Hand-over note after the visit to the importer.

They already sell a 2.4 GHz hand transmitter and a charging lead, and want a palm-sized radio-controlled quadcopter, ready to fly, to sell with both. The pilots are beginners who fly in dry rooms and calm gardens, and who crash. Volume is 200,000 a year.

What they need:
- It stores with its propellers on in a tray 135 mm square and 35 mm deep.
- It weighs no more than 40 g ready to fly.
- It hovers for 0.13 h (nearly 8 minutes) on a charge, without payload.
- It lifts 5 g of payload, taped on.
- It answers the transmitter at 80 m in the open.
- It survives a 1 m fall onto a hard floor.
- The pilot can tell nose from tail in the air and find the craft in grass. Lights at the corners must show from below.
- Pilots will break propellers. They fit new ones by hand, and must see which goes where.
- The cell comes out for charging without tools.

What it must mate with: the charging lead is made for one 3.7 V lithium cell, and ends in the socket half of a two-pole wire connector at 2.0 mm pitch, 51005 / 51006 type.

Cost: they can pay for a craft that costs us 6 US dollars to make, parts included and transmitter excluded. They'd rather lose features than go above that.

Our side: we mould and assemble plastic toys. Our moulds can have slides from outside, but no moving cores inside the part. Wires are soldered by hand on the line, and the people there want every joint reachable from one side, without turning the work over.

# The design

**What 40 g and eight minutes leave**

I plan for 33 g, so each rotor carries 8.25 gf in hover and 9.5 gf with the 5 g payload. I budget 6.8 W for hover, lamps and electronics. For 0.13 h that takes 6.8 × 0.13 / 3.7 = 239 mAh. A 240 mAh pouch of 30 × 18 × 7.4 mm weighs 7 g and covers it only on paper.

The loads that shape the plastic come from crashes. Full thrust is only about 0.16 N per arm. A 1 m fall brings 0.033 × 9.81 × 1 = 0.32 J, possibly all into one arm. At its thinnest, an arm has about 14 mm² of plastic, both shells together. ABS has a notched impact strength of about 20 kJ/m², so it would break there at 14 × 20 / 1000 = 0.28 J. Both shells are therefore in a PC/ABS blend, which has about 40 kJ/m² and takes 0.56 J. It adds 0.7 g.

**Rotors in a 135 mm square**

The motors stand on a 64 mm square and turn 56 mm propellers. That leaves 8 mm between neighbouring tips and sweeps a 120 mm square. Propellers of 63 mm would also fit the tray. They need about 11 % less air power, but 12 % more torque at lower speed. The motor then draws about 0.77 A at 1.8 V where the smaller propeller takes 0.70 A at 2.0 V. Both come to about 1.4 W, so the longer arms buy nothing.

**Brushed motors, straight on the propeller**

Brushless motors would last longer, but each needs a three-phase controller, and the 6 dollar aim rules out four of them. I buy 7 × 20 mm coreless brushed motors: 3.7 V, 45,000 rpm free, 1.2 ohm, 3.3 g each. The 8.5 mm size weighs about 5 g. Four would bring the craft to 40 g and leave no room for the larger cell that they call for.

I estimate hover at 13,700 rpm and 0.45 mN·m, against 0.8 rated and 2.2 stalled. Full throttle on a fresh cell gives 4.2 − 5.2 A × 0.2 ohm − 1.3 A × 1.2 ohm = 1.6 V of back-EMF, or about 19,500 rpm. Thrust is then at least 16 gf a rotor. Torque is about 0.9 mN·m, above the rating, so full throttle is for bursts.

The lift pulls each shaft upward. The commutator's hub takes it on the lower bronze bush, after 0.2 mm of end play.

The cell gives 25 × 0.24 = 6 A steadily, against 5.2 A at full throttle. Four stalled motors then draw up to 4.2 / (1.2 / 4 + 0.2) = 8.4 A, within its 12 A burst rating, until the controller cuts them.

**One shell carries everything that has a wire**

A circuit board that reached out to the motors could be the frame. It would be at least 71 mm square, seven times the area of the 27 × 24.8 mm board that the electronics need. Cost rules it out.

Instead the lower shell is the frame, in black PC/ABS. It carries motors, lamps, board and cell, and the motor and lamp wires lie on it, open from above. Three combs on each arm have 1 mm slots that pinch the motor pair, two wires of 0.55 mm. All soldering is done from the top, and the upper shell is a plain cover. With the motors in the cover, their leads would cross the seam and tether it.

**Cages for the motors**

Each motor drops 10.5 mm into a cage at the arm's end. The bore is drafted, so three ribs guide it, and they grip only within its lowest 3.2 mm, on a 6.8 mm circle. The press force is needed only at the end. Stall torque puts 2.2 / 3.5 = 0.63 N on the can's skin. Rib friction resists it, and a keyway holds the end cap's lead boss.

Side windows let air to the can. One in each cage runs on under the cover's hook, where the mould's cavity rises to form the hook's ledge, so no moving core is needed. A slide from the tail forms the cell's bay.

**A cover held by hooks and three screws**

The cover is moulded in PC/ABS and painted red, to be found in grass. Screws at the pods would mean four more to drive. A 2.8 mm boss also doesn't fit in the 2.2 mm beside the can, and the lamp fills the tip. So three 1.4 × 5 screws hold the middle and a hook holds each pod.

The hook tapers from 0.9 to 0.6 mm and catches by 0.45 mm. An even 0.9 mm leaf would strain by 1.5 × 0.9 × 0.45 / 5.6² = 1.9 %, and the taper lowers that. The hooks face the flanks, so one slide on each side forms two barbs. The canopy's crown is at 20.6 mm, about 4 mm under the blades.

**A cell that slides in from the tail**

A hatch would add a moulding and a latch. I use a smooth tunnel, 18.8 × 8.2 mm at its end wall, which leaves 0.8 mm each way for tolerance and swelling. Two die-cut EVA foam pads press on the cell's flanks, squeezed 1 mm each. I estimate 5 N of friction, which a hand overcomes. The cell carries the plug half of the given connector. Unplugging is the off switch, so there is no switch to buy.

**Propellers, feet and lamps**

The propellers are moulded in PP, in one tool for each hand, and run in white for the nose and black for the tail. The blade is about 0.8 mm thick over most of its length, so that the mould fills, and tapers to a 0.2 mm trailing edge. The hub grips the 1 mm shaft with three crush ribs, 4.3 mm deep. One pip on the blade marks clockwise and two anticlockwise, and the same pips stand under the arms.

Rubber feet button into the cage floors. Their holes let a pin push a motor out. A bought 3 mm lamp points down from each pod tip, and a pin in the cover keeps it from rising. Four lamps of one colour would look the same from nose and tail, so the front two are blue and the rear two red.

**Board and radio**

The FR4 board sits on two pegs, with a screw in each of two ears beside the bay. Its wire pads are all on top. A 29 mm quarter-wave whip leaves the front edge and lies inside the nose, clear of the board's copper planes and the cell. A comb at the tail takes the pull on the power lead.

**Assembly and repair**

Pads go into the lower shell first, then the board with its power lead and whip, its screws, the lamps and the motors. The wires are pressed into their combs and soldered. The cover drops on and its screws go in from below. Propellers, feet and cell follow, and the connector is closed last.

For repair, the propellers come off first, then the three screws. A fingernail through the window under each hook frees it.

**Against the brief**

- Tray: met, 120 mm square and just over 30 mm high, against 135 and 35 mm.
- Mass: met, 33 g against 40 g: motors 13.2 g, cell 7 g, all else about 13 g.
- Hover time: to be tested. 0.888 Wh / 6.8 W = 0.131 h, with less than 1 % to spare. If it falls short, the cell and its bay must grow, within the 7 g left.
- Payload: to be tested. A fresh cell should give 64 gf for 38 g, and less as it runs down. Anything thicker than the 3.5 mm under the belly lifts the feet off the ground.
- Range of 80 m: to be tested, once the importer has given us the transmitter's protocol for the radio.
- 1 m fall: to be tested for the arms, and not met yet for the cell. An arm in PC/ABS should take 0.56 J before it breaks, against the fall's 0.32 J. That sum is rough, as an arm isn't a test bar, and an arm that holds may still stay bent. So 1 m drops onto each pod must prove it before release. If an arm fails, the strip under it must be deeper, which would cost mass and hover time. In a fall on the tail, the cell brings 0.07 J, and the pads absorb at most 5 N × 7 mm = 0.035 J before it leaves them. It would slide out, so the bay needs a catch, which isn't in the model yet.
- Lights from below: met. The outer half of each lamp is open downward.
- Telling nose from tail, and finding it in grass: to be tested. White and black propellers, blue and red lamps and the red cover serve them.
- Propeller change: the pips show which goes where. The force to press one on and pull it off by hand is to be tested.
- Cell removal: to be tested for the pull. No tool is needed.
- Charging lead: met for fit and voltage. Its polarity and charging current must be asked of the importer. The connector is rated for about 2 A. Hover takes 1.8 A, but 2.3 A with payload and 5.2 A at full throttle overload it. The cell needs a second, stronger pair for flight, whose heating needs a test, and keeps this plug for charging.
- Moulds and soldering: met. All slides come from outside, and every joint is soldered from above.
- Cost: not costed. Brushed motors, a small board, no hatch and no switch serve it. The shells' PC/ABS is a little dearer than ABS. Parts and labour must be priced at 200,000 a year, against the 6 dollars, before release.

design.py (build123d, millimetres) builds the pieces and their assembly, and ends with product, the parts list, where each made piece names the folder of its shop programs. Its other words: bodies: what moves as one, the first standing still; joins: how the copies of a body hold; joints: a tree, each at 0 in the pose drawn; cables: drawn only; order: each copy with the way it comes from, and how far; show: about six seconds of the product at work; yearly: how many are made in a year; spec: the ratings, loads, sizes and flows of such a product; drives: what moves each axis; tools: tool points with their payload; balances: it walks, flies, swims or balances. Part 1 of 2:

FILE: design.py
"""JD-385 palm-sized quadcopter. The nose points to +x. The lower shell is the frame, and the upper shell its cover."""
import functools
import math
from bisect import bisect
from itertools import accumulate

from build123d import *

# Layout. On an arm, x runs outward along its diagonal and y across it.
MOTOR_PITCH = 64
REACH = MOTOR_PITCH / math.sqrt(2)
ROTORS = ("front left", "front right", "rear right", "rear left")
ARM_ANGLES = (45, -45, -135, 135)
CLOCKWISE = (True, False, True, False)
BLADE_ANGLES = (-42, 0, 1, 20)
SEAM = 14
WALL = 0.9
DRAFT = 1
RIB_DRAFT = 0.7
LEAD_IN = 0.3
FAR = 70
CRUSH, RIB_CREST, RIB_DEEP = 0.1, 0.1, 0.45  # crush ribs stand so far into what they grip: twice the moulding's tolerance on the diameter

# Canopy and nose ridge: x, half width at the base, crown, fullness
CANOPY_BASE, CANOPY_WALL, CANOPY_STEPS = 9, 1, 28
CANOPY = [(-31.8, 1.7, 13.2, 2.2), (-31.2, 2.5, 14.9, 2.3), (-29.8, 3.7, 16.1, 2.5), (-27, 5.6, 17.3, 2.7), (-22.5, 8.2, 18.7, 2.8),
          (-17, 11.1, 19.9, 2.8), (-11, 13.5, 20.5, 2.8), (-4, 15, 20.6, 2.8), (3, 15.2, 20.1, 2.8), (8.5, 13.8, 19.3, 2.9),
          (12.5, 11.1, 18.3, 3.1), (15.8, 8.7, 17, 3.1), (18.4, 6.8, 15.7, 3), (20.1, 5, 14.3, 2.8), (20.9, 3.7, 12.8, 2.5)]
RIDGE_BASE = 12
RIDGE = [(5, 1.6, 19.5, 2), (10, 2.4, 19.2, 2), (15, 2.5, 17.9, 2), (18.7, 2.2, 16.1, 2), (20.8, 1.6, 14.6, 2), (21.9, 1, 13.4, 2)]
CHEEK = [(-7.6, SEAM), (4.3, 10), (7.4, SEAM)]  # the seam dips on each flank
EYE, EYE_CORNER, EYE_SILL = [(10.6, 8.5), (12, 9.7), (14.2, 7.4), (11.8, 7.2)], 0.4, 15
ROOT_BLEND = 2

# Arm with its pod cap, the wire channel in it and the strip under it: rows as for the canopy
ARM_BASE = 13.5
ARM = [(12, 3.5, 17.4, 2.6), (17, 3.3, 17.1, 2.6), (22, 3.05, 16.9, 2.6), (27, 2.8, 16.75, 2.6), (31, 2.7, 16.75, 2.5), (35, 2.95, 17, 2.3),
       (38.5, 3.8, 17.4, 2.1), (42, 5.1, 18, 2.1), (45.5, 5.9, 18.2, 2.1), (48.5, 5.6, 17.9, 2.1), (51.2, 4.1, 17.2, 2.1), (53.2, 2.1, 16, 2.1), (54.5, 0.4, 14.4, 2.1)]
CHANNEL = [(11, 2.6, 16.4, 2.7), (17, 2.4, 16.15, 2.7), (22, 2.15, 15.95, 2.7), (27, 1.9, 15.8, 2.7), (31, 1.8, 15.75, 2.7), (35, 2, 15.65, 3),
           (38.5, 2.8, 15.55, 3.5), (42, 4.1, 15.45, 4), (45.5, 4.9, 15.35, 4), (48.5, 4.6, 15.25, 4), (51, 3.1, 15.15, 3.5), (52.4, 1.7, 15, 3), (53.1, 0.6, 14.5, 2.6)]
STRIP_BASE = 14.3
STRIP = [(12, 3.3, 11.6, 2), (17, 3.1, 11.6, 2), (22, 2.9, 11.75, 2), (27, 2.65, 11.9, 2.1), (31, 2.5, 12.05, 2.3), (35, 2.4, 12.1, 2.6), (39, 2.2, 11.9, 3)]  # unbroken, and deepest where it bends most
DISH_START, DISH_FLOOR, DISH_SLOPE, DISH_RADIUS = 27, 16.85, 1.8, 20
COLLAR_D, COLLAR_FROM, COLLAR_TOP, COLLAR_EDGE = 9, 15.5, 17.3, 0.4
COLLAR_BORE = 7.1  # slips over the 7 mm motor can
COMBS_X, WIRE_COMB, WIRE_SLOT = (19.5, 26.5, 33.5), (1.2, 2.8, 1.1), 1  # combs on the strip: each pinches the motor pair, over the lamp pair
PIP_D, PIP_HIGH, PIP_PITCH, PIP_X, PIP_R = 1, 0.15, 1.4, 24.5, 5.5  # one pip for clockwise and two for anticlockwise, under each arm and on its propeller's blades

# Arm snap: a hook hangs from each pod cap, beside the can. Its x runs outward from the motor's axis and its y across.
HOOK_ANGLE, HOOK_SIDE, HOOK_WIDE, HOOK_FACE, HOOK_ROOT, HOOK_TIP, HOOK_BLEND = 45, -0.3, 2.4, 4.85, 0.9, 0.6, 0.35
LEDGE, LEDGE_PLAY, HOOK_PLAY, HOOK_ROOM = 8.6, 0.1, 0.05, 0.15
BARB, BARB_HIGH, BARB_LAND = 0.5, 1.6, 0.2  # it catches by 0.45, and strains the hook by 1.4 % on its way in

# Pod cage: z, inboard end, outboard tip, half width, how lean its inboard half is
CAGE = [(1.7, 42.1, 49.9, 3.4, 0.75), (4, 40.7, 51.4, 4.5, 0.8), (7, 39.8, 52.7, 4.9, 0.87), (10.5, 37.9, 53.7, 5.3, 1), (STRIP_BASE, 34, 54.3, 5.7, 1.05)]
CAGE_PLAN = [(-1, 0.36), (-0.72, 0.6), (-0.4, 0.83), (0, 1), (0.4, 0.88), (0.72, 0.55), (1, 0)]  # along and across, as shares
CAGE_WIDEST = REACH + 0.8
CAGE_FOOT, CAGE_MOUTH, CAN_RIBS, CAN_GRIP = 7.05, 7.3, (0, 135, -135), 3.2  # three ribs guide the 7 mm can in its drafted bore, and grip only its lower end
GUTTER_D, GUTTER_DEEP = 8.6, 0.8  # the lamp's wires round the can below the seam
WINDOW_WIDE, WINDOW_IN, WINDOW_TOP, WINDOW_DEEP = 4.3, 2.5, 11, 5
BRACE_GAP = [(36.3, SEAM), (40.5, 9.6), (40.6, SEAM)]
WIRE_WAY_X, WIRE_WAY_D, WIRE_EXIT_TOP = 41.2, 2, 8.6  # it runs on under the motor as a keyway for the end cap's lead boss
FOOT_D, FOOT_HIGH, FOOT_TAPER, FOOT_EDGE = 5.6, CAGE[0][0], 10, 0.6
STEM_D, STEM_LONG, BUTTON_D, BUTTON_HIGH, BUTTON_ROOM = 2.2, 0.9, 3, 0.8, 3.4  # the foot buttons into the hole through which the motor is pushed out
LAMP_X, LAMP_TIP, LAMP_D, LAMP_LONG, LAMP_NICHE = 51.2, 8, 3, 4.5, 3.5
LAMP_SEAT, LAMP_MOUTH, LAMP_RIBS = 3.05, 3.2, (60, 180, -60)  # for the 3 mm lamp
LAMP_LEAD, LAMP_LEAD_LONG, LAMP_LEAD_PITCH, SLEEVE_D = 0.4, 1.3, 2.54, 0.8  # leads at the standard 0.1 inch, cut short
KEEPER_D, KEEPER_LONG, KEEPER_PLAY = 0.95, 2.7, 0.25  # pin in the pod cap that keeps the lamp down

# Belly: z, then its half plan from the open tail to the nose
BELLY_UNDER = 3.5
BELLY = [(BELLY_UNDER, [(-17, 9.6), (-10, 10.5), (-3, 11.4), (2.5, 11.8), (8, 10.6), (11.2, 7.4), (12.2, 3.5), (12.5, 0)]),
         (6.3, [(-17, 10.4), (-10, 11.7), (-3, 13.5), (3, 14.1), (9, 11.9), (12.8, 7.7), (14.6, 4), (15.2, 0)]),
         (10, [(-17, 10.6), (-10, 12.6), (-3, 14.4), (3, 14.8), (9, 12.7), (14, 8.3), (17.2, 4.4), (18.4, 0)]),
         (STRIP_BASE, [(-17, 10.7), (-10, 13.5), (-3, 14.6), (3, 14.9), (9, 13.1), (15.3, 8.3), (18.9, 4.8), (20.4, 0)])]
BELLY_ROOM = [(0.9, 0.6, 0.2), (0.4, 0.95, 1), (0.1, 1, 1.25), (0.2, 1, 1.15)]  # each plan: raised, narrowed, shortened
BAY_MOUTH = [(-15.4, 0), (-16.3, 16), (-20, 16), (-20, 0)]
TAIL_PLATE, TAIL_THICK = [(-11, 8.8), (-15, 8.2), (-20, 6.3), (-25, 4), (-28, 2.2), (-29.3, 0)], 1.4
VENT = [(-12, 5), (-6.5, 5), (-3.5, 2), (6, 2), (6, 3.8), (-2.7, 3.8), (-5.7, 6.8), (-12, 6.8)]
FRONT_WEB, REAR_WEB = [(6.8, 6), (8.6, 6), (17, 14), (6.8, 16)], [(-20, 0), (-7, 0), (-11.5, SEAM + 1), (-20, SEAM + 1)]  # webs tie the roots of the arms to the bay

# Screws and bosses
SCREW_D, HEAD_D, HEAD_HIGH, PILOT_D, CLEAR_D = 1.4, 2.7, 1.15, 1.1, 1.7  # thread-forming 1.4 mm
POINT_D, POINT_LONG, HEAD_EDGE, RECESS = 0.3, 1.1, 0.5, (1.5, 0.35, 0.7)  # cross recess size 000
LOW_HEAD_D, LOW_HEAD_HIGH = 2.5, 0.5  # precision pan head, JCIS 10-70 type 2
SHELL_SCREW, BOARD_SCREW = 5, 4
SHELL_SCREWS, PILOT_FLOORS = [(15, 0), (-3, 12), (-3, -12)], (16.9, 15.5, 15.5)  # each pilot ends 0.5 past the tip or more
BOSS_D, BOSS_END, POST_D, POST_SOCKET, HEAD_ROOM, HEAD_SEAT, SOCKET_PLAY = 2.8, 11, 5.2, 0.5, 3.3, 10, 0.1

# Flight board
BOARD_REAR, BOARD_FRONT, BOARD_WIDE, BOARD_THICK, BOARD_CORNER, BOARD_UNDER = -15, 12, 20.4, 0.8, 3.2, SEAM + 0.2
BOARD_TOP = BOARD_UNDER + BOARD_THICK
BOARD_SCREWS, EAR_D, EAR_ROOM, BOARD_HOLE = [(1.2, 10.8), (1.2, -10.8)], 3.2, 0.25, 1.6  # on two ears, beside the bay
BOARD_PEGS, PEG_D, PEG_HOLE, PEG_SEAT = [(9.7, 0.9), (-12.6, -6.6)], 1.2, 1.3, 2.2  # they locate the board and carry its ends
PAD_X, MOTOR_PADS, LAMP_PADS = 11.8, (-0.7, 0.7), (-2, -3.05)  # on each diagonal: along, then plus and minus towards the flank
POWER_PADS = [(-13.3, 1.4), (-13.3, -1.4)]  # plus, minus
ANTENNA_PAD = (10.4, -1.3)
COMB_X, COMB_THICK, COMB_TOOTH, COMB_TOP, COMB_SLOT = -15.7, 0.9, 1.4, 16.3, 1  # its slots pinch the 1.2 mm power leads

# Battery, its bay and the connector
CELL_LONG, CELL_WIDE, CELL_THICK, CELL_EDGE, CELL_REAR = 30, 18, 7.4, 1.5, -20  # 240 mAh pouch
BAY_END, BAY_FLOOR, BAY_DRAFT, BAY_CORNER = CELL_REAR + CELL_LONG, BELLY_UNDER + 1.25, 0.5, 1.2  # sizes at the end wall
BAY_WIDE, BAY_HIGH = CELL_WIDE + 0.8, CELL_THICK + 0.8  # room for the pouch's tolerance and its swelling
BAY_BOX, FLARE, FLARE_FROM, FLARE_TO = BAY_WIDE + 2, 0.35, -14.7, -16.3
ROOF_WINDOWS, ROOF_WINDOW_WIDE = [(-14.6, -0.4), (2.8, 7.6)], 10
CELL_PAD = [(2.9, 9.5), (5.3, 8), (8.5, 8), (8.5, 11.1), (2.9, 12.7)]  # the cell enters over its ramp and squeezes it by 1 mm
CELL_PAD_UNDER, CELL_PAD_HIGH, CELL_PAD_CORNER, CELL_PAD_BACK = 6.2, 4, 0.5, 9.8
PLUG_AT, PLUG_ROLL, POLE_PITCH = (-39, 6.2, 13), 45, 2  # Molex 51005 / 51006 type, 2.0 mm pitch
PLUG_WIDE, PLUG_THICK, PLUG_LONG, PLUG_IN, PLUG_KEY, PIN_D = 4.8, 2.6, 9.3, 5, (1, 0.5), 0.6
SHROUD_WIDE, SHROUD_THICK, SHROUD_LONG, SOCKET_LONG = 6.2, 4, 6.5, 11
CRIMP_POCKET = (1.4, 1.6, 1)  # where each lead enters
POWER_WIRE, MOTOR_WIRE, LAMP_WIRE, ANTENNA_WIRE = 1.2, 0.55, 0.2, 0.5

# Coreless motor 7 x 20, from its end cap
MOTOR_UNDER, CAN_D, CAN_LONG, SHAFT_D, SHAFT_OUT = 3.5, 7, 20, 1, 5
CAN_WALL, CAN_EDGE, CAN_HOLE, CAN_HOLE_PITCH = 0.35, 0.4, 0.8, 4.4
SLEEVE_FROM, MOTOR_SLEEVE_D, MAGNET_D, MAGNET_LONG, BUSH_D, BUSH_BORE, BUSH_LONG = 5.5, 2.4, 5, 13.5, 1.8, 1.04, 1.5
END_FLANGE, END_HIGH, END_FLOOR, END_ROOM, LEAD_BOSS = 0.6, 3, 1, 4.8, (1.3, 1.8, 0.8)
BRUSH_D, BRUSH_LONG, BRUSH_X, BRUSH_Z = 0.2, 3.2, 1, 2.2
COMMUTATOR_D, COMMUTATOR_FROM, CUP_D, CUP_WALL, CUP_FROM, CUP_DISC, CUP_LONG = 1.6, 1.4, 6, 0.35, 3.6, 1, 15
END_PLAY = 0.2  # between the commutator's hub and the lower bush, which takes the propeller's lift

# Propeller, from the underside of its hub. Blade: radius, chord, pitch angle, thickness
HUB_UNDER, HUB_D, HUB_HIGH, BLADE_Z = 24.2, 4, 6, 2.5
HUB_BORE, HUB_RIBS, HUB_BORE_DEEP = 1.1, (0, 120, -120), MOTOR_UNDER + CAN_LONG + SHAFT_OUT - HUB_UNDER  # the 1 mm shaft bottoms between three crush ribs
BLADE = [(0.9, 3.4, 35, 1.1), (3, 4.7, 33, 1), (6, 6.4, 29, 0.85), (10, 7.7, 24, 0.8), (14, 8.2, 19, 0.78), (18, 8.1, 16, 0.78),
         (22, 7.2, 13, 0.78), (25, 5.7, 12, 0.75), (26.7, 4.1, 11, 0.7), (27.6, 2.5, 11, 0.6), (28, 1.2, 11, 0.5)]  # the thinnest that the mould fills
CAMBER, BLADE_NOSE, BLADE_TAPER, TRAILING_EDGE = 0.04, 0.1, 0.3, 0.2  # three shares of the chord, and the land at the edge
GATE_DIMPLE_D, GATE_DIMPLE_DEEP = 1.2, 0.35
UP = (Align.CENTER, Align.CENTER, Align.MIN)
DOWN = (Align.CENTER, Align.CENTER, Align.MAX)


def arch(x, half, crown, fullness, base, skirt=0.0):
    """A section across x: flat on its base, arched to the crown, its flanks leaning in for draft. A skirt carries the flanks on below the base."""
    rise = crown - base
    lean = math.tan(math.radians(2 * DRAFT)) * min(abs(rise), 4 * half)
    fine = []
    for k in range(401):
        across, up = math.cos(k * math.pi / 400), math.sin(k * math.pi / 400) ** (2 / fullness) if 0 < k < 400 else 0
        fine.append(Vector(x, (half - lean * up) * math.copysign(abs(across) ** (2 / fullness), across), base + rise * up))
    if skirt:
        fine = [fine[0] + Vector(0, lean / rise, -1) * skirt, *fine, fine[-1] + Vector(0, -lean / rise, -1) * skirt]
    run, count = [0, *accumulate((b - a).length for a, b in zip(fine, fine[1:]))], 16 if skirt else 12
    marks = [(bisect(run, run[-1] * k / count) - 1, run[-1] * k / count) for k in range(1, count)]
    points = [fine[0], *(fine[i] + (fine[i + 1] - fine[i]) * ((s - run[i]) / (run[i + 1] - run[i])) for i, s in marks), fine[-1]]
    flanks = [Vector(0, -lean, way * rise).normalized() * (run[-1] / count) for way in (1, -1)]
    curve = Edge.make_spline(points, flanks, parameters=list(range(count + 1)), scale=False)
    return Face(Wire([curve, Edge.make_line(fine[-1], fine[0])]))


def arches(rows, base, skirt=0.0):
    return [arch(*row, base, skirt) for row in rows]


def steps(points):
    return [0, *accumulate(math.dist(a, b) for a, b in zip(points, points[1:]))]


def faired(rows, count):
    """Rows at even steps on a spline through the given ones, so that their loft doesn't ripple."""
    sizes = Edge.make_spline([Vector(*row[:3]) for row in rows])
    fullness = Edge.make_spline([Vector(s, row[3]) for s, row in zip(steps([row[:3] for row in rows]), rows)])
    return [(*(sizes @ (k / count)), (fullness @ (k / count)).Y) for k in range(count + 1)]


def canopy_sections(inset=0.0):
    tail, nose = CANOPY[0][0], CANOPY[-1][0]
    return arches([(x + inset * (tail + nose - 2 * x) / (nose - tail), half - inset, crown - inset, n) for x, half, crown, n in faired(CANOPY, CANOPY_STEPS)], CANOPY_BASE - inset)


def plan(half, z, pace=None):
    """A level outline, symmetric about x, straight across its first point."""
    both = lambda side: [*side, *[(x, -y) for x, y in side[-2::-1]]]
    points = [Vector(x, y, z) for x, y in both(half)]
    return Face(Wire([Edge.make_spline(points, parameters=steps(both(pace or half))), Edge.make_line(points[-1], points[0])]))


def belly_sections(inset=0.0):
    """The belly's level outlines; an inset of 1 gives the room inside."""
    sections = []
    for (z, half), (raised, narrowed, shortened) in zip(BELLY, BELLY_ROOM):
        (_, tail), (nose, _) = half[0], half[-1]
        inner = [(x - inset * shortened * max(x, 0) / nose, y - inset * narrowed * min(y / tail, 1)) for x, y in half]
        sections.append(plan(inner, z + inset * raised, BELLY[2][1]))
    return sections


def cage_sections():
    sections, widest, pace = [], CAGE_WIDEST, steps([(1.6 * a, b) for a, b in CAGE_PLAN])
    for z, inboard, tip, half, lean in CAGE:
        flanks = [[Vector(widest + a * (tip - widest if a > 0 else widest - inboard), side * half * (b if a > 0 else b ** lean), z) for a, b in CAGE_PLAN] for side in (1, -1)]
        sections.append(Face(Wire([Edge.make_line(flanks[1][0], flanks[0][0]), *[Edge.make_spline(points, parameters=pace) for points in flanks]])))
    return sections


def downward(z):
    return Plane((0, 0, z), (1, 0, 0), (0, 0, -1))


def side_view(points):
    """An outline in x and z, to be extruded across y."""
    return Face(Wire.make_polygon([(x, 0, z) for x, z in points]))


def seam_side(way):
    """All that lies above the seam (1) or below it (-1)."""
    return side_view([(-FAR, SEAM), *CHEEK, (FAR, SEAM), (FAR, way * FAR), (-FAR, way * FAR)])


def drafted(d, long):
    """The radius that a boss or hole of diameter d has gained so far along the pull."""
    return d / 2 + long * math.tan(math.radians(DRAFT))


def on_arms(x=0, y=0, z=0):
    return [Rot(0, 0, angle) * Pos(x, y, z) for angle in ARM_ANGLES]


def handed(shape):
    """A copy on each arm, mirrored on those that turn anticlockwise, so that an arm's +y is always towards the flank."""
    other = shape.mirror(Plane.XZ)
    return [place * (shape if cw else other) for place, cw in zip(on_arms(), CLOCKWISE)]


def at_hook(z=0):
    return Plane(Pos(REACH, 0, z) * Rot(0, 0, HOOK_ANGLE) * Pos(0, HOOK_SIDE))


def pips(clockwise, first):
    return [first + k * PIP_PITCH for k in range(1 if clockwise else 2)]


def crush_ribs(d, long, angles, crush=CRUSH):
    """Ribs along z that grip a diameter d, which enters from above over their lead-in."""
    crest, back = d / 2 - crush, d / 2 - crush + RIB_DEEP
    with BuildPart() as rib:
        with BuildSketch():
            Polygon((crest, RIB_CREST / 2), (crest, -RIB_CREST / 2), (back, -RIB_CREST / 2 - RIB_DEEP), (back, RIB_CREST / 2 + RIB_DEEP), align=None)
        extrude(amount=long)
        split(bisect_by=Plane((back - 0.05, 0, long), z_dir=(-1, 0, 0.6)), keep=Keep.BOTTOM)
    return [Rot(0, 0, angle) * rib.part for angle in angles]


def pilot_hole(deep):
    """The hole for a thread-forming screw, with its lead-in, from z = 0 upward."""
    r = PILOT_D / 2
    return Solid.revolve(side_view([(0, 0), (r + 0.2, 0), (r, LEAD_IN), (r - 0.06, deep), (0, deep)]), 360, Axis.Z)


@functools.cache
def arm_skin():
    with BuildPart() as arm:
        loft(arches(ARM, ARM_BASE, ARM_BASE - CANOPY_BASE))
        with BuildSketch(Plane((DISH_START, 0, DISH_FLOOR), (0, 1, 0), (1, 0, -math.tan(math.radians(DISH_SLOPE))))):
            with Locations((0, DISH_RADIUS)):
                Circle(DISH_RADIUS)
        extrude(amount=REACH, mode=Mode.SUBTRACT)
        with Locations((REACH, 0, COLLAR_FROM)):
            add(collar())
    return arm.part


@functools.cache
def collar():
    with BuildPart() as ring:
        Cone(COLLAR_D / 2 + 0.1, COLLAR_D / 2 - 0.1, COLLAR_TOP - COLLAR_FROM, align=UP)
        fillet(ring.edges().sort_by(Axis.Z)[-1], COLLAR_EDGE)
    return ring.part


@functools.cache
def arm_room():
    """The channel under an arm and the bore for the can, which leave the root of the hook standing."""
    with BuildPart() as room:
        loft(arches(CHANNEL, ARM_BASE))
        r, roof = COLLAR_BORE / 2, COLLAR_FROM + 0.2
        bore = side_view([(0, SEAM + 0.5), (r + LEAD_IN, SEAM + 0.5), (r + LEAD_IN, roof - 0.4), (r, roof + 0.1), (r, COLLAR_TOP - LEAD_IN), (r + 0.2, COLLAR_TOP + 0.1), (0, COLLAR_TOP + 0.1)])
        add(Pos(REACH, 0, 0) * Solid.revolve(bore, 360, Axis.Z))
        with Locations(at_hook(SEAM - 1).location), Locations((HOOK_FACE - HOOK_ROOT, 0)):
            Box(3, HOOK_WIDE, 4, align=(Align.MIN, Align.CENTER, Align.MIN), mode=Mode.SUBTRACT)
    return room.part


@functools.cache
def hook():
    """A tapered leaf with a blended root. Its catch is square but for the draft; a fingernail frees it through the cage's window."""
    tip, end, heel = HOOK_FACE + BARB, LEDGE - BARB_HIGH, LEDGE - LEDGE_PLAY
    catch = heel - BARB * math.tan(math.radians(DRAFT))
    with BuildPart() as snap:
        with BuildSketch(Plane.XZ):
            with BuildLine():
                Polyline((HOOK_FACE + HOOK_BLEND, SEAM), (HOOK_FACE - HOOK_ROOT, SEAM), (HOOK_FACE - HOOK_TIP, end), (HOOK_FACE - 0.1, end), (tip, catch - BARB_LAND), (tip, catch),
                         (HOOK_FACE, heel), (HOOK_FACE, SEAM - HOOK_BLEND))
                TangentArc((HOOK_FACE, SEAM - HOOK_BLEND), (HOOK_FACE + HOOK_BLEND, SEAM), tangent=(0, 1))
            make_face()
        extrude(amount=HOOK_WIDE, both=True)
        with BuildSketch(downward(SEAM)):
            Rectangle(FAR, HOOK_WIDE)
        extrude(amount=SEAM, taper=RIB_DRAFT, mode=Mode.INTERSECT)
    return at_hook() * snap.part


@functools.cache
def canopy_room():
    """The hollow of the canopy, relieved over the board's ears, round its three bosses and the bulkhead that keeps the power leads in their comb."""
    with BuildPart() as room:
        loft(canopy_sections(CANOPY_WALL))
        with Locations(*[(x, y, SEAM) for x, y in BOARD_SCREWS]):
            Cone(EAR_D / 2 + EAR_ROOM + 0.1, EAR_D / 2 + EAR_ROOM - 0.1, BOARD_TOP + LOW_HEAD_HIGH + EAR_ROOM - SEAM, align=UP)
        with Locations(*[(x, y, BOSS_END) for x, y in SHELL_SCREWS]):
            Cone(BOSS_D / 2, BOSS_D / 2 + 0.15, 9, align=UP, mode=Mode.SUBTRACT)
        with BuildSketch(downward(SEAM + 5)):
            with Locations(*[(x, y + math.copysign(2, y)) for x, y in SHELL_SCREWS[1:]]):
                Rectangle(BOSS_D - 0.8, 4)
        extrude(amount=12, taper=DRAFT, mode=Mode.SUBTRACT)
        with BuildSketch(Plane.XY.offset(COMB_TOP + 0.2)):
            with Locations((COMB_X, 0)):
                Rectangle(COMB_THICK, FAR)
        extrude(amount=6, taper=-RIB_DRAFT, mode=Mode.SUBTRACT)
    return room.part


@functools.cache
def eye_holes():
    """The two openings beside the nose through which the board's lamps shine."""
    with BuildPart() as holes:
        with BuildSketch(Plane.XY.offset(EYE_SILL)) as outline:
            Polygon(*EYE[::-1], align=None)
            fillet(outline.vertices(), EYE_CORNER)
            mirror(about=Plane.XZ)
        extrude(amount=FAR, dir=(0, 0, 1))
    return holes.part


def make_upper_shell():
    arm, channels, hollow, eyes, hooks = arm_skin(), handed(arm_room()), canopy_room(), eye_holes(), handed(hook())
    with BuildPart() as shell:
        loft(canopy_sections())
        with Locations(*on_arms()):
            add(arm)
        # the arms flow out of the canopy
        roots = [e for e in shell.edges().filter_by(GeomType.BSPLINE) if e.center().Z > SEAM + 1 and 12 < math.hypot(e.center().X, e.center().Y) < 20]
        fillet(roots, ROOT_BLEND)
        loft(arches(RIDGE, RIDGE_BASE))
        extrude(seam_side(-1), amount=FAR, both=True, mode=Mode.SUBTRACT)
        add(hollow, mode=Mode.SUBTRACT)
        add(channels, mode=Mode.SUBTRACT)
        add(eyes, mode=Mode.SUBTRACT)
        # the bosses reach below the seam
        with Locations(*[(x, y, BOSS_END) for x, y in SHELL_SCREWS]):
            Cone(BOSS_D / 2, BOSS_D / 2 + 0.06, 3.6, align=UP)
        for spot, floor in zip(SHELL_SCREWS, PILOT_FLOORS):
            with Locations((*spot, BOSS_END)):
                add(pilot_hole(floor - BOSS_END), mode=Mode.SUBTRACT)
        # arm snaps and lamp keepers
        add(hooks)
        with Locations(*on_arms(LAMP_X, 0, LAMP_TIP + LAMP_LONG + KEEPER_PLAY)):
            Cone(KEEPER_D / 2, drafted(KEEPER_D, KEEPER_LONG), KEEPER_LONG, align=UP)
    return shell.part


@functools.cache
def cage_seats():
    """Open upward: the seats of the 7 mm can and the 3 mm lamp, the gap over the brace, the ways for the wires, and the pockets of the hook and the foot's button."""
    floor, rebate, pocket = FOOT_HIGH + STEM_LONG, SEAM - GUTTER_DEEP, LEDGE - BARB_HIGH - LEAD_IN
    with BuildPart() as seats:
        with Locations((REACH, 0, MOTOR_UNDER)):
            Cone(CAGE_FOOT / 2, CAGE_MOUTH / 2, SEAM - MOTOR_UNDER, align=UP)
            add(crush_ribs(CAN_D, rebate - MOTOR_UNDER - 0.1, CAN_RIBS, crush=0), mode=Mode.SUBTRACT)
            add(crush_ribs(CAN_D, CAN_GRIP, CAN_RIBS), mode=Mode.SUBTRACT)
        with Locations((LAMP_X, 0, LAMP_TIP)):
            Cone(LAMP_SEAT / 2, LAMP_MOUTH / 2, SEAM - LAMP_TIP, align=UP)
            add(crush_ribs(LAMP_D, LAMP_LONG - 0.2, LAMP_RIBS), mode=Mode.SUBTRACT)
        with BuildSketch(Plane.XY.offset(LAMP_TIP + LAMP_LONG - 0.15)):
            with Locations((LAMP_X, 0)):
                SlotCenterToCenter(LAMP_LEAD_PITCH, SLEEVE_D + 0.4, rotation=90)
        extrude(amount=2)
        with BuildSketch(Plane.XY.offset(rebate)):
            with Locations((REACH, 0)):
                Circle(GUTTER_D / 2)
                Rectangle(LAMP_X - REACH, LAMP_LEAD_PITCH, align=(Align.MIN, Align.CENTER))
        extrude(amount=GUTTER_DEEP)
        extrude(side_view(BRACE_GAP), amount=CAN_D, both=True)
        with BuildSketch(Plane.XY.offset(floor)):
            SlotCenterPoint(((WIRE_WAY_X + REACH) / 2, 0), (REACH, 0), WIRE_WAY_D)
        extrude(amount=SEAM - floor, taper=-DRAFT)
        with Locations((REACH, 0, floor)):
            Cylinder(BUTTON_ROOM / 2, MOTOR_UNDER - floor, align=UP)
        # the hook's pocket, with a lead-in at its mouth
        wall, wide = HOOK_FACE + HOOK_PLAY, HOOK_WIDE + HOOK_ROOM
        with BuildSketch(at_hook(pocket)):
            Rectangle(wall - 0.02, wide, align=(Align.MIN, Align.CENTER))
        extrude(amount=SEAM - pocket, taper=-RIB_DRAFT)
        extrude(at_hook() * side_view([(HOOK_FACE, SEAM), (HOOK_FACE, SEAM - 1.2), (wall + HOOK_BLEND + 0.05, SEAM)]), amount=wide / 2 + 0.05, both=True)
    return seats.part


@functools.cache
def cage_windows():
    """The two side windows, the lamp's niche, the wire exit, the window under the hook's ledge and the foot's hole, all open downward."""
    with BuildPart() as windows:
        with BuildSketch():
            with Locations((REACH, 0)), GridLocations(1, 2 * WINDOW_IN + WINDOW_DEEP, 1, 2):
                Rectangle(WINDOW_WIDE, WINDOW_DEEP)
            with Locations((LAMP_X + WINDOW_DEEP / 2, 0)):
                Rectangle(WINDOW_DEEP, LAMP_NICHE)
        extrude(amount=WINDOW_TOP, taper=RIB_DRAFT)
        with BuildSketch():
            with Locations((WIRE_WAY_X - 2.3, 0)):
                Rectangle(4.4, WIRE_WAY_D)
        extrude(amount=WIRE_EXIT_TOP, taper=RIB_DRAFT)
        side, inner = HOOK_WIDE / 2 + HOOK_ROOM, HOOK_FACE - LEAD_IN
        with BuildSketch(at_hook()):
            Polygon((inner, -side), (inner + WINDOW_DEEP, -side), (inner + WINDOW_DEEP, 3 * side), (inner - 1, 3 * side), (inner - 1, side - LEAD_IN), (inner, side - LEAD_IN), align=None)
        extrude(amount=LEDGE, taper=RIB_DRAFT)
        r = STEM_D / 2
        hole = side_view([(0, FOOT_HIGH), (r + LEAD_IN, FOOT_HIGH), (r, FOOT_HIGH + LEAD_IN), (r, MOTOR_UNDER), (0, MOTOR_UNDER)])
        add(Pos(REACH, 0, 0) * Solid.revolve(hole, 360, Axis.Z))
    return windows.part


def comb(size, slots, slot, floor):
    """A block on z = 0 whose slots run along x, open upward and with lead-ins."""
    with BuildPart() as block:
        Box(*size, align=UP)
        with Locations(*[(0, y, floor) for y in slots]):
            Box(size[0], slot, size[2], align=UP, mode=Mode.SUBTRACT)
        chamfer(block.edges().filter_by(Axis.X).group_by(Axis.Z)[-1], 0.2)
    return block.part


@functools.cache
def leg():
    """One arm strip with its wire combs and its pod cage."""
    seats, windows, keeper = cage_seats(), cage_windows(), comb(WIRE_COMB, [0], WIRE_SLOT, 0)
    with BuildPart() as part:
        loft(cage_sections())
        loft(arches(STRIP, STRIP_BASE + 0.2))
        split(bisect_by=Plane.XY.offset(SEAM), keep=Keep.BOTTOM)
        add(seats, mode=Mode.SUBTRACT)
        add(windows, mode=Mode.SUBTRACT)
        with Locations(*[(x, 0, SEAM) for x in COMBS_X]):
            add(keeper)
    return part.part


def bay_section(x, flare=0.0):
    """The bay across x. It opens towards the tail by its draft, and its roof and sides by the flare."""
    gain = (BAY_END - x) * math.tan(math.radians(BAY_DRAFT))
    with BuildSketch(Plane.YZ.offset(x)) as section:
        with Locations((0, BAY_FLOOR - gain)):
            RectangleRounded(BAY_WIDE + 2 * (gain + flare), BAY_HIGH + 2 * gain + flare, BAY_CORNER + flare, align=(Align.CENTER, Align.MIN))
    return section.sketch


@functools.cache
def bay():
    """The cell's tunnel, smooth from its flared mouth to its flat end wall."""
    sections = [bay_section(BAY_END), bay_section(FLARE_FROM), bay_section(FLARE_TO, FLARE), bay_section(-FAR, FLARE)]
    with BuildPart() as tunnel:
        loft(sections, ruled=True)
    return tunnel.part


@functools.cache
def bay_openings():
    """Open upward: the windows in the bay's roof and the pockets of the two pads."""
    with BuildPart() as openings:
        with BuildSketch(Plane.XY.offset(BAY_FLOOR + BAY_HIGH - 0.5)):
            for rear, front in ROOF_WINDOWS:
                with Locations(((rear + front) / 2, 0)):
                    RectangleRounded(front - rear, ROOF_WINDOW_WIDE, 1)
        extrude(amount=2)
        (rear, _), (_, crest), (front, _), *back = CELL_PAD
        with BuildSketch(Plane.XY.offset(CELL_PAD_UNDER)):
            Polygon((rear, crest - 0.1), (front, crest - 0.1), *back, align=None)
            mirror(about=Plane.XZ)
        extrude(amount=SEAM, dir=(0, 0, 1), taper=-BAY_DRAFT)
    return openings.part


@functools.cache
def belly_room():
    """The hollow of the belly, round the screw posts, the backs of the pads and the webs at the roots of the arms."""
    posts, foot = screw_notches(POST_D), BELLY_UNDER - 1
    with BuildPart() as room:
        loft(belly_sections(1))
        with BuildSketch(Plane.XY.offset(foot)):
            add(posts)
        extrude(amount=BOSS_END + POST_SOCKET - foot, taper=RIB_DRAFT, mode=Mode.SUBTRACT)
        with BuildSketch(Plane.XY.offset(foot)):
            with Locations(*[(BOARD_SCREWS[0][0], side * BAY_WIDE) for side in (1, -1)]):
                Rectangle(BAY_END - BOARD_SCREWS[0][0], BAY_WIDE, align=(Align.MIN, Align.CENTER))
        extrude(amount=CELL_PAD_BACK - foot, taper=RIB_DRAFT, mode=Mode.SUBTRACT)
        with BuildSketch(Plane.XY.offset(foot)):
            Polygon(*FRONT_WEB, align=None)
            mirror(about=Plane.XZ)
        extrude(amount=SEAM, dir=(0, 0, 1), taper=RIB_DRAFT, mode=Mode.SUBTRACT)
        extrude(side_view(REAR_WEB), amount=FAR, both=True, mode=Mode.SUBTRACT)
    return room.part


@functools.cache
def bay_box():
    """The block that holds the bay, with the two bosses for the board."""
    inside = belly_sections(0.5)
    with BuildPart() as box:
        with BuildSketch(downward(SEAM)):
            with Locations((BAY_END + WALL, 0)):
                Rectangle(FAR, BAY_BOX, align=(Align.MAX, Align.CENTER))
        extrude(amount=SEAM, taper=-BAY_DRAFT)
        with Locations(*[(x, y, BOARD_UNDER) for x, y in BOARD_SCREWS]):
            Cone(drafted(BOSS_D, SEAM), BOSS_D / 2, SEAM, align=DOWN)
        loft(inside, mode=Mode.INTERSECT)
    return box.part


def screw_notches(d):
    """A slot that opens outward at each shell screw."""
    with BuildSketch() as notches:
        for x, y in SHELL_SCREWS:
            with Locations(Location((x, y), math.copysign(90, y) if y else 0)), Locations((3, 0)):
                SlotCenterToCenter(6, d)
    return notches.sketch


def make_lower_shell():
    legs, hollow, box, tunnel, openings, notches = handed(leg()), belly_room(), bay_box(), bay(), bay_openings(), screw_notches(HEAD_ROOM)
    poles = [y for _, y in POWER_PADS]
    relief = comb((COMB_THICK, poles[0] - poles[1] + COMB_SLOT + 2 * COMB_TOOTH, COMB_TOP - SEAM), poles, COMB_SLOT, BOARD_TOP - SEAM)
    with BuildPart() as shell:
        loft(belly_sections())
        extrude(seam_side(1), amount=FAR, both=True, mode=Mode.SUBTRACT)
        add(legs)
        add(hollow, mode=Mode.SUBTRACT)
        # battery bay, tail plate and vents
        add(box)
        extrude(side_view(BAY_MOUTH), amount=BAY_BOX / 2 + 1, both=True, mode=Mode.SUBTRACT)
        extrude(plan(TAIL_PLATE, BELLY_UNDER), amount=TAIL_THICK, dir=(0, 0, 1))
        add(tunnel, mode=Mode.SUBTRACT)
        add(openings, mode=Mode.SUBTRACT)
        with BuildSketch(Plane.XY.offset(BELLY_UNDER)) as vents:
            Polygon(*VENT, align=None)
            fillet(vents.vertices(), 0.5)
            mirror(about=Plane.XZ)
        extrude(amount=TAIL_THICK, dir=(0, 0, 1), mode=Mode.SUBTRACT)
        # the board's pegs and pilot holes, and the strain relief of its leads
        with Locations(*[(x, y, SEAM) for x, y in BOARD_PEGS]):
            Cylinder(PEG_SEAT / 2, BOARD_UNDER - SEAM, align=UP)
            Cylinder(PEG_D / 2, BOARD_TOP - SEAM + LEAD_IN, align=UP)
        chamfer(shell.edges().filter_by(GeomType.CIRCLE).group_by(Axis.Z)[-1], LEAD_IN)
        with Locations(*[Location((x, y, BOARD_UNDER), (180, 0, 0)) for x, y in BOARD_SCREWS]):
            add(pilot_hole(BOARD_SCREW + 1), mode=Mode.SUBTRACT)
        with Locations((COMB_X, 0, SEAM)):
            add(relief)
        # shell screws: room for head and driver, clearance hole, socket for the boss
        with BuildSketch():
            add(notches)
        extrude(amount=HEAD_SEAT, taper=RIB_DRAFT, mode=Mode.SUBTRACT)
        with Locations(*[(x, y, BOSS_END) for x, y in SHELL_SCREWS]):
            Cylinder(CLEAR_D / 2, 4, mode=Mode.SUBTRACT)
            Cone(BOSS_D / 2 + SOCKET_PLAY, BOSS_D / 2 + SOCKET_PLAY + 0.1, 3, align=UP, mode=Mode.SUBTRACT)
        with Locations(*[place * Pos(x, 0, STRIP[2][2] - PIP_HIGH / 3) for place, cw in zip(on_arms(), CLOCKWISE) for x in pips(cw, PIP_X)]):
            Cone(PIP_D / 4, PIP_D, 6 * PIP_HIGH, align=UP)
    return shell.part


def blade_point(row, hand, share, side=0):
    """On the section of that row, at a share of the chord from the leading edge: on the camber line (0), the back (1) or the face (-1). A hand of 1 leads with +y, and so turns anticlockwise."""
    radius, chord, pitch, thick = row
    c, s = math.cos(math.radians(pitch)), math.sin(math.radians(pitch))
    a, b = chord * (0.5 - share), CAMBER * chord * (0.5 - (1 - 2 * share) ** 2)
    nose, taper = max(1 - share / BLADE_NOSE, 0), max(1 - (1 - share) / BLADE_TAPER, 0)
    body = thick * math.sqrt(1 - nose ** 2) - (thick - TRAILING_EDGE) * taper ** 2
    return Vector(radius, hand * (a * c - b * s), BLADE_Z + a * s + b * c + side * body / c / 2)


def blade_section(row, hand):
    """A thin cambered section with a round nose, which tapers to its trailing edge."""
    turns = [k * math.pi / 28 for k in range(-14, 15)]
    points = [blade_point(row, hand, 1 - math.cos(t), math.copysign(1, t)) for t in turns]
    return Face(Wire([Edge.make_spline(points, parameters=turns), Edge.make_line(points[-1], points[0])]))


def blade_row(radius):
    inner, outer = next(pair for pair in zip(BLADE, BLADE[1:]) if pair[1][0] >= radius)
    return [a + (b - a) * (radius - inner[0]) / (outer[0] - inner[0]) for a, b in zip(inner, outer)]


def propeller(hand):
    with BuildPart() as blade:
        loft([blade_section(row, hand) for row in BLADE])
        for row in map(blade_row, pips(hand < 0, PIP_R)):
            with Locations(Location(blade_point(row, hand, 0.4, 1), (hand * row[2], 0, 0))):
                Cone(0.75 * PIP_D, PIP_D / 4, 2 * PIP_HIGH)
    with BuildPart() as prop:
        with BuildSketch(Plane.XZ):
            with BuildLine():
                r, shoulder = HUB_D / 2, HUB_HIGH - HUB_D / 2
                Polyline((0, HUB_HIGH), (0, HUB_BORE_DEEP), (HUB_BORE / 2, HUB_BORE_DEEP), (HUB_BORE / 2, LEAD_IN), (HUB_BORE / 2 + LEAD_IN, 0), (r - 0.2, 0), (r, 0.2), (r, shoulder))
                RadiusArc((r, shoulder), (0, HUB_HIGH), -r)
            make_face()
        revolve(axis=Axis.Z)
        with Locations((0, 0, HUB_HIGH)):
            Cone(GATE_DIMPLE_D / 2 - 0.15, GATE_DIMPLE_D / 2, GATE_DIMPLE_DEEP, align=DOWN, mode=Mode.SUBTRACT)
        with PolarLocations(0, 2):
            add(blade.part)
        with Locations(downward(HUB_BORE_DEEP + 0.2).location):
            add(crush_ribs(SHAFT_D, HUB_BORE_DEEP, HUB_RIBS))
    return prop.part


def make_clockwise_propeller():
    return propeller(-1)


def make_anticlockwise_propeller():
    return propeller(1)


def make_foot():
    with BuildPart() as foot:
        Cone(FOOT_D / 2 - FOOT_HIGH * math.tan(math.radians(FOOT_TAPER)), FOOT_D / 2, FOOT_HIGH, align=UP)
        fillet(foot.edges().sort_by(Axis.Z)[0], FOOT_EDGE)
        with Locations((0, 0, FOOT_HIGH)):
            Cylinder(STEM_D / 2, STEM_LONG, align=UP)
        with Locations((0, 0, FOOT_HIGH + STEM_LONG)):
            Cylinder(BUTTON_D / 2, BUTTON_HIGH, align=UP)
        chamfer(foot.edges().sort_by(Axis.Z)[-1], BUTTON_HIGH - 0.25)
    return foot.part


def make_cell_pad():
    with BuildPart() as pad:
        with BuildSketch() as outline:
            Polygon(*CELL_PAD, align=None)
            fillet(outline.vertices(), CELL_PAD_CORNER)
        extrude(amount=CELL_PAD_HIGH)
    return pad.part


def make_flight_board():
    with BuildPart() as board:
        with BuildSketch() as outline:
            with Locations(((BOARD_REAR + BOARD_FRONT) / 2, 0)):
                Rectangle(BOARD_FRONT - BOARD_REAR, BOARD_WIDE)
            chamfer(outline.vertices(), BOARD_CORNER)
            with Locations((BOARD_SCREWS[0][0], 0)):
                SlotCenterToCenter(math.dist(*BOARD_SCREWS), EAR_D, rotation=90)
            fillet([v for v in outline.vertices() if abs(abs(v.Y) - BOARD_WIDE / 2) < 0.01 and abs(v.X - BOARD_SCREWS[0][0]) < EAR_D], 0.5)
            with Locations(*BOARD_SCREWS):
                Circle(BOARD_HOLE / 2, mode=Mode.SUBTRACT)
            with Locations(*BOARD_PEGS):
                Circle(PEG_HOLE / 2, mode=Mode.SUBTRACT)
        extrude(amount=BOARD_THICK)
    return board.part


def make_motor_can():
    with BuildPart() as can:
        with Locations((0, 0, END_FLANGE)):
            Cylinder(CAN_D / 2, CAN_LONG - END_FLANGE, align=UP)
        fillet(can.edges().sort_by(Axis.Z)[-1], CAN_EDGE)
        Cylinder(CAN_D / 2 - CAN_WALL, CAN_LONG - CAN_WALL, align=UP, mode=Mode.SUBTRACT)
        with Locations((0, 0, SLEEVE_FROM)):
            Cylinder(MOTOR_SLEEVE_D / 2, CAN_LONG - SLEEVE_FROM + 0.2, align=UP)
            Cylinder(BUSH_D / 2, CAN_LONG, align=UP, mode=Mode.SUBTRACT)
        with Locations((0, CAN_HOLE_PITCH / 2, CAN_LONG), (0, -CAN_HOLE_PITCH / 2, CAN_LONG)):
            Cylinder(CAN_HOLE / 2, 1, mode=Mode.SUBTRACT)
    return can.part


def tube(outer, bore, long):
    with BuildPart() as part:
        Cylinder(outer / 2, long, align=UP)
        Cylinder(bore / 2, long, align=UP, mode=Mode.SUBTRACT)
    return part.part


def make_motor_magnet():
    return tube(MAGNET_D, MOTOR_SLEEVE_D, MAGNET_LONG)


def make_motor_bush():
    return tube(BUSH_D, BUSH_BORE, BUSH_LONG)


def end_cap(hand):
    """With the boss where the leads leave, and the two wire brushes, which trail in the motor's sense of rotation."""
    with BuildPart() as cap:
        Cylinder(CAN_D / 2 - 0.1, END_FLANGE, align=UP)
        Cylinder(CAN_D / 2 - CAN_WALL, END_HIGH, align=UP)
        with Locations((0, 0, END_FLOOR)):
            Cylinder(END_ROOM / 2, END_HIGH, align=UP, mode=Mode.SUBTRACT)
        with Locations((0.25 - CAN_D / 2, 0, 0)):
            Box(*LEAD_BOSS, align=(Align.MIN, Align.CENTER, Align.MAX))
        with Locations((0.25 - CAN_D / 2, 0, -LEAD_BOSS[2] / 2)):
            Box(LEAD_BOSS[0], 2 * MOTOR_WIRE + 0.1, MOTOR_WIRE, mode=Mode.SUBTRACT)
        with PolarLocations(0, 2), Locations((hand * BRUSH_X, (COMMUTATOR_D + BRUSH_D) / 2, BRUSH_Z)):
            Cylinder(BRUSH_D / 2, BRUSH_LONG, rotation=(0, 90, 0))
    return cap.part


def make_clockwise_motor_end_cap():
    return end_cap(-1)


def make_anticlockwise_motor_end_cap():
    return end_cap(1)


def make_motor_shaft():
    with BuildPart() as shaft:
        with Locations((0, 0, END_FLOOR)):
            Cylinder(SHAFT_D / 2, CAN_LONG + SHAFT_OUT - END_FLOOR, align=UP)
        chamfer(shaft.edges().filter_by(GeomType.CIRCLE), 0.15)
    return shaft.part


def make_motor_winding():
    """The self-supporting cup on its commutator, whose hub rises inside the cup as the thrust collar."""
    with BuildPart() as cup:
        with BuildSketch(Plane.XZ):
            r, top, thrust = CUP_D / 2, CUP_FROM + CUP_LONG, SLEEVE_FROM - END_PLAY
            Polygon((SHAFT_D / 2, COMMUTATOR_FROM), (COMMUTATOR_D / 2, COMMUTATOR_FROM), (COMMUTATOR_D / 2, CUP_FROM), (r, CUP_FROM), (r, top), (r - CUP_WALL, top),
                    (r - CUP_WALL, CUP_FROM + CUP_DISC), (COMMUTATOR_D / 2, CUP_FROM + CUP_DISC), (COMMUTATOR_D / 2, thrust), (SHAFT_D / 2, thrust), align=None)
        revolve(axis=Axis.Z)
    return cup.part


def make_lamp():
    with BuildPart() as lamp:
        Cylinder(LAMP_D / 2, LAMP_LONG, align=UP)
        fillet(lamp.edges().sort_by(Axis.Z)[0], LAMP_D / 2 - 0.1)
        with Locations((0, LAMP_LEAD_PITCH / 2, LAMP_LONG), (0, -LAMP_LEAD_PITCH / 2, LAMP_LONG)):
            Cylinder(LAMP_LEAD / 2, LAMP_LEAD_LONG, align=UP)
    return lamp.part


def make_lead_sleeve():
    return tube(SLEEVE_D, LAMP_LEAD, LAMP_LEAD_LONG)


def make_battery():
    with BuildPart() as cell:
        Box(CELL_LONG, CELL_WIDE, CELL_THICK, align=(Align.MIN, Align.CENTER, Align.MIN))
        fillet(cell.edges().filter_by(Axis.X), CELL_EDGE)
        fillet([e for face in cell.faces().filter_by(Axis.X) for e in face.edges()], 0.5)
    return cell.part


def make_battery_plug():
    """Pushed in along z; the socket's mouth is at z = 0."""
    with BuildPart() as plug:
        with Locations((0, 0, PLUG_IN)):
            Box(PLUG_WIDE, PLUG_THICK, PLUG_LONG, align=DOWN)
            chamfer(plug.faces().sort_by(Axis.Z)[-1].edges(), LEAD_IN)
            with Locations((0, PLUG_THICK / 2, -1)):
                Box(PLUG_KEY[0], 2 * PLUG_KEY[1], PLUG_IN - 1, align=DOWN)
            with GridLocations(POLE_PITCH, 1, 2, 1):
                Cylinder(PIN_D / 2, PLUG_IN - 1, align=DOWN, mode=Mode.SUBTRACT)
        with Locations((0, 0, PLUG_IN - PLUG_LONG)), GridLocations(POLE_PITCH, 1, 2, 1):
            Box(*CRIMP_POCKET, align=UP, mode=Mode.SUBTRACT)
    return plug.part


def make_power_socket():
    with BuildPart() as socket:
        Box(SHROUD_WIDE, SHROUD_THICK, SHROUD_LONG, align=UP)
        Box(PLUG_WIDE, PLUG_THICK, SOCKET_LONG, align=UP)
        fillet(socket.edges().filter_by(Axis.Z), LEAD_IN)
        Box(PLUG_WIDE, PLUG_THICK, PLUG_IN, align=UP, mode=Mode.SUBTRACT)
        with Locations((0, PLUG_THICK / 2, 0)):
            Box(PLUG_KEY[0] + 0.1, SHROUD_THICK - PLUG_THICK, PLUG_IN - 1, align=UP, mode=Mode.SUBTRACT)
        with Locations((0, 0, PLUG_IN)), GridLocations(POLE_PITCH, 1, 2, 1):
            Cylinder(PIN_D / 2, PLUG_IN - 1.5, align=DOWN)
        with Locations((0, 0, SOCKET_LONG)), GridLocations(POLE_PITCH, 1, 2, 1):
            Box(*CRIMP_POCKET, align=DOWN, mode=Mode.SUBTRACT)
    return socket.part


def screw(long, head_d, head_high):
    share = head_high / HEAD_HIGH
    with BuildPart() as part:
        with BuildSketch(Plane.XZ):
            Polygon((0, -long), (POINT_D / 2, -long), (SCREW_D / 2, POINT_LONG - long), (SCREW_D / 2, 0), (head_d / 2, 0), (head_d / 2, head_high), (0, head_high), align=None)
        revolve(axis=Axis.Z)
        fillet(part.edges().filter_by(GeomType.CIRCLE).sort_by(Axis.Z)[-1], HEAD_EDGE * share)
        with Locations((0, 0, head_high)), PolarLocations(0, 2, angular_range=180):
            Box(*RECESS[:2], RECESS[2] * share, align=DOWN, mode=Mode.SUBTRACT)
    return part.part


def make_shell_screw():
    return screw(SHELL_SCREW, HEAD_D, HEAD_HIGH)


def make_board_screw():
    return screw(BOARD_SCREW, LOW_HEAD_D, LOW_HEAD_HIGH)


MOTORS = on_arms(REACH, 0, MOTOR_UNDER)
HUBS = [Location((place.position.X, place.position.Y, HUB_UNDER), (0, 0, angle)) for place, angle in zip(MOTORS, BLADE_ANGLES)]
CW_MOTORS, ACW_MOTORS = MOTORS[0::2], MOTORS[1::2]
CELL = Pos(BAY_END, 0, BAY_FLOOR) * Rot(0, -BAY_DRAFT, 0) * Pos(-CELL_LONG, 0, 0)
CONNECTOR = Pos(PLUG_AT) * Rot(-90, 0, 0) * Rot(0, 0, 180 + PLUG_ROLL)


def cable(d, finish, way, place=Location()):
    """A wire through (point, direction) pairs, given in the frame of place."""
    turn = Location((0, 0, 0), place.orientation)
    return {"d": d, "finish": finish, "through": [["frame", [round(v, 2) for v in (place * Pos(point)).position],
                                                    [round(v, 3) for v in (turn * Pos(direction)).position.normalized()]] for point, direction in way]}


def pad(arm, across, along=PAD_X):
    """Where a solder pad lies on its diagonal; across counts towards the flank."""
    spot = (on_arms()[arm] * Pos(along, across if CLOCKWISE[arm] else -across)).position
    return spot.X, spot.Y


def arm_wires(arm):
    """The motor pair climbs the cage, and the lamp pair rounds the can in its gutter, away from the hook. Both are pressed into the combs and end on top of the board."""
    flank, inward, up, wires = 1 if CLOCKWISE[arm] else -1, (-1, 0, 0), (0, 0, 1), []
    rim, boss, lie = REACH - CAN_D / 2, MOTOR_UNDER - LEAD_BOSS[2] / 2, SEAM + LAMP_WIRE + MOTOR_WIRE / 2
    climb, edge = rim - 0.7, PAD_X + 3.8
    for pole, finish in enumerate(("red plastic", "blue plastic") if CLOCKWISE[arm] else ("white plastic", "black plastic")):
        y, end, on_board = flank * WIRE_SLOT / 4 * (2 * pole - 1), flank * MOTOR_PADS[pole], BOARD_TOP + MOTOR_WIRE / 2
        wires.append(cable(MOTOR_WIRE, finish, [
            ((rim + 0.7, y, boss), inward), ((rim + 0.2, y, boss), inward), ((rim - 1.6, y, boss + 1.8), up), ((climb, y, lie - 3.2), up), ((climb - 3.2, y, lie), inward),
            ((COMBS_X[-1], y, lie), inward), ((COMBS_X[0], y, lie), inward), ((edge, (y + end) / 2, on_board), inward), ((PAD_X, end, on_board), inward)], on_arms()[arm]))
    for pole, finish in enumerate(("red paint", "copper")):
        lead, y, top = flank * (0.5 - pole) * LAMP_LEAD_PITCH, -flank * LAMP_WIRE * (pole - 0.5), LAMP_TIP + LAMP_LONG + LAMP_LEAD_LONG
        round_can, sunk, low, on_board = (CAN_D + GUTTER_D) / 4, SEAM - 0.35 + 0.25 * pole, SEAM + LAMP_WIRE / 2, BOARD_TOP + LAMP_WIRE / 2
        gutter = lambda degrees: ((REACH + round_can * math.cos(math.radians(degrees)), -flank * round_can * math.sin(math.radians(degrees)), sunk),
                                  (-math.sin(math.radians(degrees)), -flank * math.cos(math.radians(degrees)), 0))
        wires.append(cable(LAMP_WIRE, finish, [
            ((LAMP_X, lead, top), up), ((LAMP_X - 0.8, lead - flank * 0.2, top + 0.7), (-1, -flank * 0.5, 0)), gutter(20 + 30 * pole), gutter(90), gutter(158),
            ((rim - 1.4, -flank * 0.75, sunk + 0.1), (-1, flank * 0.3, 0.05)), ((BRACE_GAP[0][0], y, low), inward), ((COMBS_X[0] - 0.6, y, low), inward),
            ((edge - 0.3, flank * (LAMP_PADS[pole] / 3 - 0.6), on_board + 0.1), (-1, -0.4 * flank, 0.05)), ((PAD_X, flank * LAMP_PADS[pole], on_board), (-1, -0.2 * flank, 0))], on_arms()[arm]))
    return wires

def antenna():
    """A quarter-wave whip of solid wire, 29 mm long. It leaves the board's front edge and springs against the inside of the nose, clear of the planes, the cell and the screw."""
    return cable(ANTENNA_WIRE, "grey plastic", [
        ((*ANTENNA_PAD, BOARD_TOP + ANTENNA_WIRE / 2), (1, -0.5, 0)), ((12.3, -3, 15.2), (0.6, -1, -0.1)), ((13.3, -5.5, 14.3), (0.45, -0.7, -0.65)), ((15.6, -5.6, 12.9), (0.8, 0.7, -0.15)),
        ((18.1, 0, 12.9), (0, 1, 0)), ((15, 6.2, 12.6), (-0.8, 0.6, -0.3)), ((13.2, 6.2, 10), (-0.2, -0.4, -1)), ((12.9, 4.2, 7.6), (0, -1, -0.7))])


def power_wires():
    """The board's lead leaves under the left of the tail, the cell's lead at its right corner; both loop to the connector."""
    pole = lambda side, z: tuple((CONNECTOR * Pos(side * POLE_PITCH / 2, 0, z)).position)
    socket, plug, crimp, over = SOCKET_LONG - 1, PLUG_IN - PLUG_LONG + 1, 3, BOARD_TOP + POWER_WIRE / 2
    through_comb = lambda x, y: [((x, y, over), (-1, 0, 0)), ((COMB_X - COMB_THICK / 2, y, over), (-1, 0, 0))]
    return [
        cable(POWER_WIRE, "#e0381e plastic", [*through_comb(*POWER_PADS[0]), ((-21.6, 2.9, 13.8), (-1, 0.6, -0.35)), ((-24.6, 6.2, 13.1), (-0.6, 1, -0.05)), ((-30, 15.2, 13.3), (-0.55, 1, 0.05)),
                                              ((-35.6, 20.9, 13.8), (-1, 0.1, 0)), (pole(1, socket + 1), (0, -1, 0)), (pole(1, socket - crimp), (0, -1, 0))]),
        cable(POWER_WIRE, "black plastic", [*through_comb(*POWER_PADS[1]), ((-23, -0.4, 13.7), (-1, 0.4, -0.3)), ((-27.8, 4.9, 12.6), (-0.35, 1, -0.1)), ((-30.9, 14.6, 12), (-0.2, 1, 0)),
                                            ((-34.5, 19.8, 12.1), (-1, 0.05, 0)), (pole(-1, socket), (0, -1, 0)), (pole(-1, socket - crimp), (0, -1, 0))]),
        cable(POWER_WIRE, "#e0381e plastic", [((CELL_REAR, -8.1, 10.7), (-1, -0.45, 0.05)), ((-27.1, -10.6, 12.4), (-1, -0.35, 0.15)), ((-33.3, -11.5, 13.3), (-1, 0.05, 0.05)), ((-38.7, -7.6, 13.7), (-0.5, 1, 0)),
                                              (pole(1, plug - 2), (0, 1, 0)), (pole(1, plug + crimp), (0, 1, 0))]),
        cable(POWER_WIRE, "black plastic", [((CELL_REAR, -6.8, 10.9), (-1, -0.45, -0.05)), ((-27, -9.8, 10.9), (-1, -0.55, -0.05)), ((-33.2, -12.4, 11), (-1, 0, 0)), ((-38.2, -8.2, 11.7), (-0.3, 1, 0.1)),
                                            (pole(-1, plug - 2), (0, 1, 0)), (pole(-1, plug + crimp), (0, 1, 0))])]


if __name__ == "__main__":
    clockwise, anticlockwise, foot = make_clockwise_propeller(), make_anticlockwise_propeller(), make_foot()
    can, magnet, bush, shaft, winding = make_motor_can(), make_motor_magnet(), make_motor_bush(), make_motor_shaft(), make_motor_winding()
    cw_cap, acw_cap, cell_pad = make_clockwise_motor_end_cap(), make_anticlockwise_motor_end_cap(), make_cell_pad()
    lamp, sleeve, shell_screw, board_screw = make_lamp(), make_lead_sleeve(), make_shell_screw(), make_board_screw()
    bushes = (SLEEVE_FROM, CAN_LONG - BUSH_LONG)
    assembly = Compound(children=[
        Location() * make_lower_shell(),  # Lower shell-1
        Location() * make_upper_shell(),  # Upper shell-1
        Location((0, 0, BOARD_UNDER)) * make_flight_board(),  # Flight board-1
        *[Location((x, y, BOARD_TOP)) * board_screw for x, y in BOARD_SCREWS],  # Board screw
        Location((0, 0, CELL_PAD_UNDER)) * cell_pad,  # Cell pad-1
        Location((0, 0, CELL_PAD_UNDER + CELL_PAD_HIGH), (180, 0, 0)) * cell_pad,  # Cell pad-2
        *[Location((x, y, HEAD_SEAT), (180, 0, 0)) * shell_screw for x, y in SHELL_SCREWS],  # Shell screw
        *[place * can for place in CW_MOTORS],  # Clockwise motor can
        *[place * Pos(0, 0, SLEEVE_FROM) * magnet for place in CW_MOTORS],  # Clockwise motor magnet
        *[place * Pos(0, 0, z) * bush for place in CW_MOTORS for z in bushes],  # Clockwise motor bush
        *[place * cw_cap for place in CW_MOTORS],  # Clockwise motor end cap
        *[place * shaft for place in CW_MOTORS],  # Clockwise motor shaft
        *[place * winding for place in CW_MOTORS],  # Clockwise motor winding
        *[place * can for place in ACW_MOTORS],  # Anticlockwise motor can
        *[place * Pos(0, 0, SLEEVE_FROM) * magnet for place in ACW_MOTORS],  # Anticlockwise motor magnet
        *[place * Pos(0, 0, z) * bush for place in ACW_MOTORS for z in bushes],  # Anticlockwise motor bush
        *[place * acw_cap for place in ACW_MOTORS],  # Anticlockwise motor end cap
        *[place * shaft for place in ACW_MOTORS],  # Anticlockwise motor shaft
        *[place * winding for place in ACW_MOTORS],  # Anticlockwise motor winding
        HUBS[0] * clockwise,  # White clockwise propeller-1
        HUBS[1] * anticlockwise,  # White anticlockwise propeller-1
        HUBS[2] * clockwise,  # Black clockwise propeller-1
        HUBS[3] * anticlockwise,  # Black anticlockwise propeller-1
        *[place * foot for place in on_arms(REACH)],  # Foot
        *[place * lamp for place in on_arms(LAMP_X, 0, LAMP_TIP)[:2]],  # Blue lamp
        *[place * lamp for place in on_arms(LAMP_X, 0, LAMP_TIP)[2:]],  # Red lamp
        *[place * sleeve for place in on_arms(LAMP_X, LAMP_LEAD_PITCH / 2, LAMP_TIP + LAMP_LONG)],  # Lead sleeve
        CELL * make_battery(),  # Battery-1
        CONNECTOR * make_power_socket(),  # Power socket-1
        CONNECTOR * make_battery_plug(),  # Battery plug-1
    ])

MOTOR = {sense: f"coreless brushed motor 7 x 20 mm, {sense.lower()}, {leads} leads, 3.7 V, 45000 rpm, 1.2 ohm, 1 mm shaft"
         for sense, leads in (("Clockwise", "red and blue"), ("Anticlockwise", "white and black"))}
MOTOR_PARTS = {"can": ("steel", "chrome", 1.3),
               "magnet": ("NdFeB", "steel", 1.25), "bush": ("bronze", "bronze", 0.02), "shaft": ("steel", "steel", 0.15), "winding": ("copper", "copper", 0.45),
               "end cap": ("PA6", "white plastic", 0.11)}
CONNECTOR_PAIR = "two-pole wire connector 2.0 mm, 51005 / 51006 type"
PROPELLERS = ["White clockwise propeller-1", "White anticlockwise propeller-1", "Black clockwise propeller-1", "Black anticlockwise propeller-1"]
FOUR = (1, 2, 3, 4)
copies = lambda name, count=4: [f"{name}-{n + 1}" for n in range(count)]
motor_part = lambda n, part, each=1, k=0: f"{'Clockwise' if CLOCKWISE[n - 1] else 'Anticlockwise'} motor {part}-{(n - 1) // 2 * each + k + 1}"
motor = lambda n: [*(motor_part(n, part) for part in ("can", "magnet", "end cap", "shaft", "winding")), *(motor_part(n, "bush", 2, k) for k in (0, 1))]
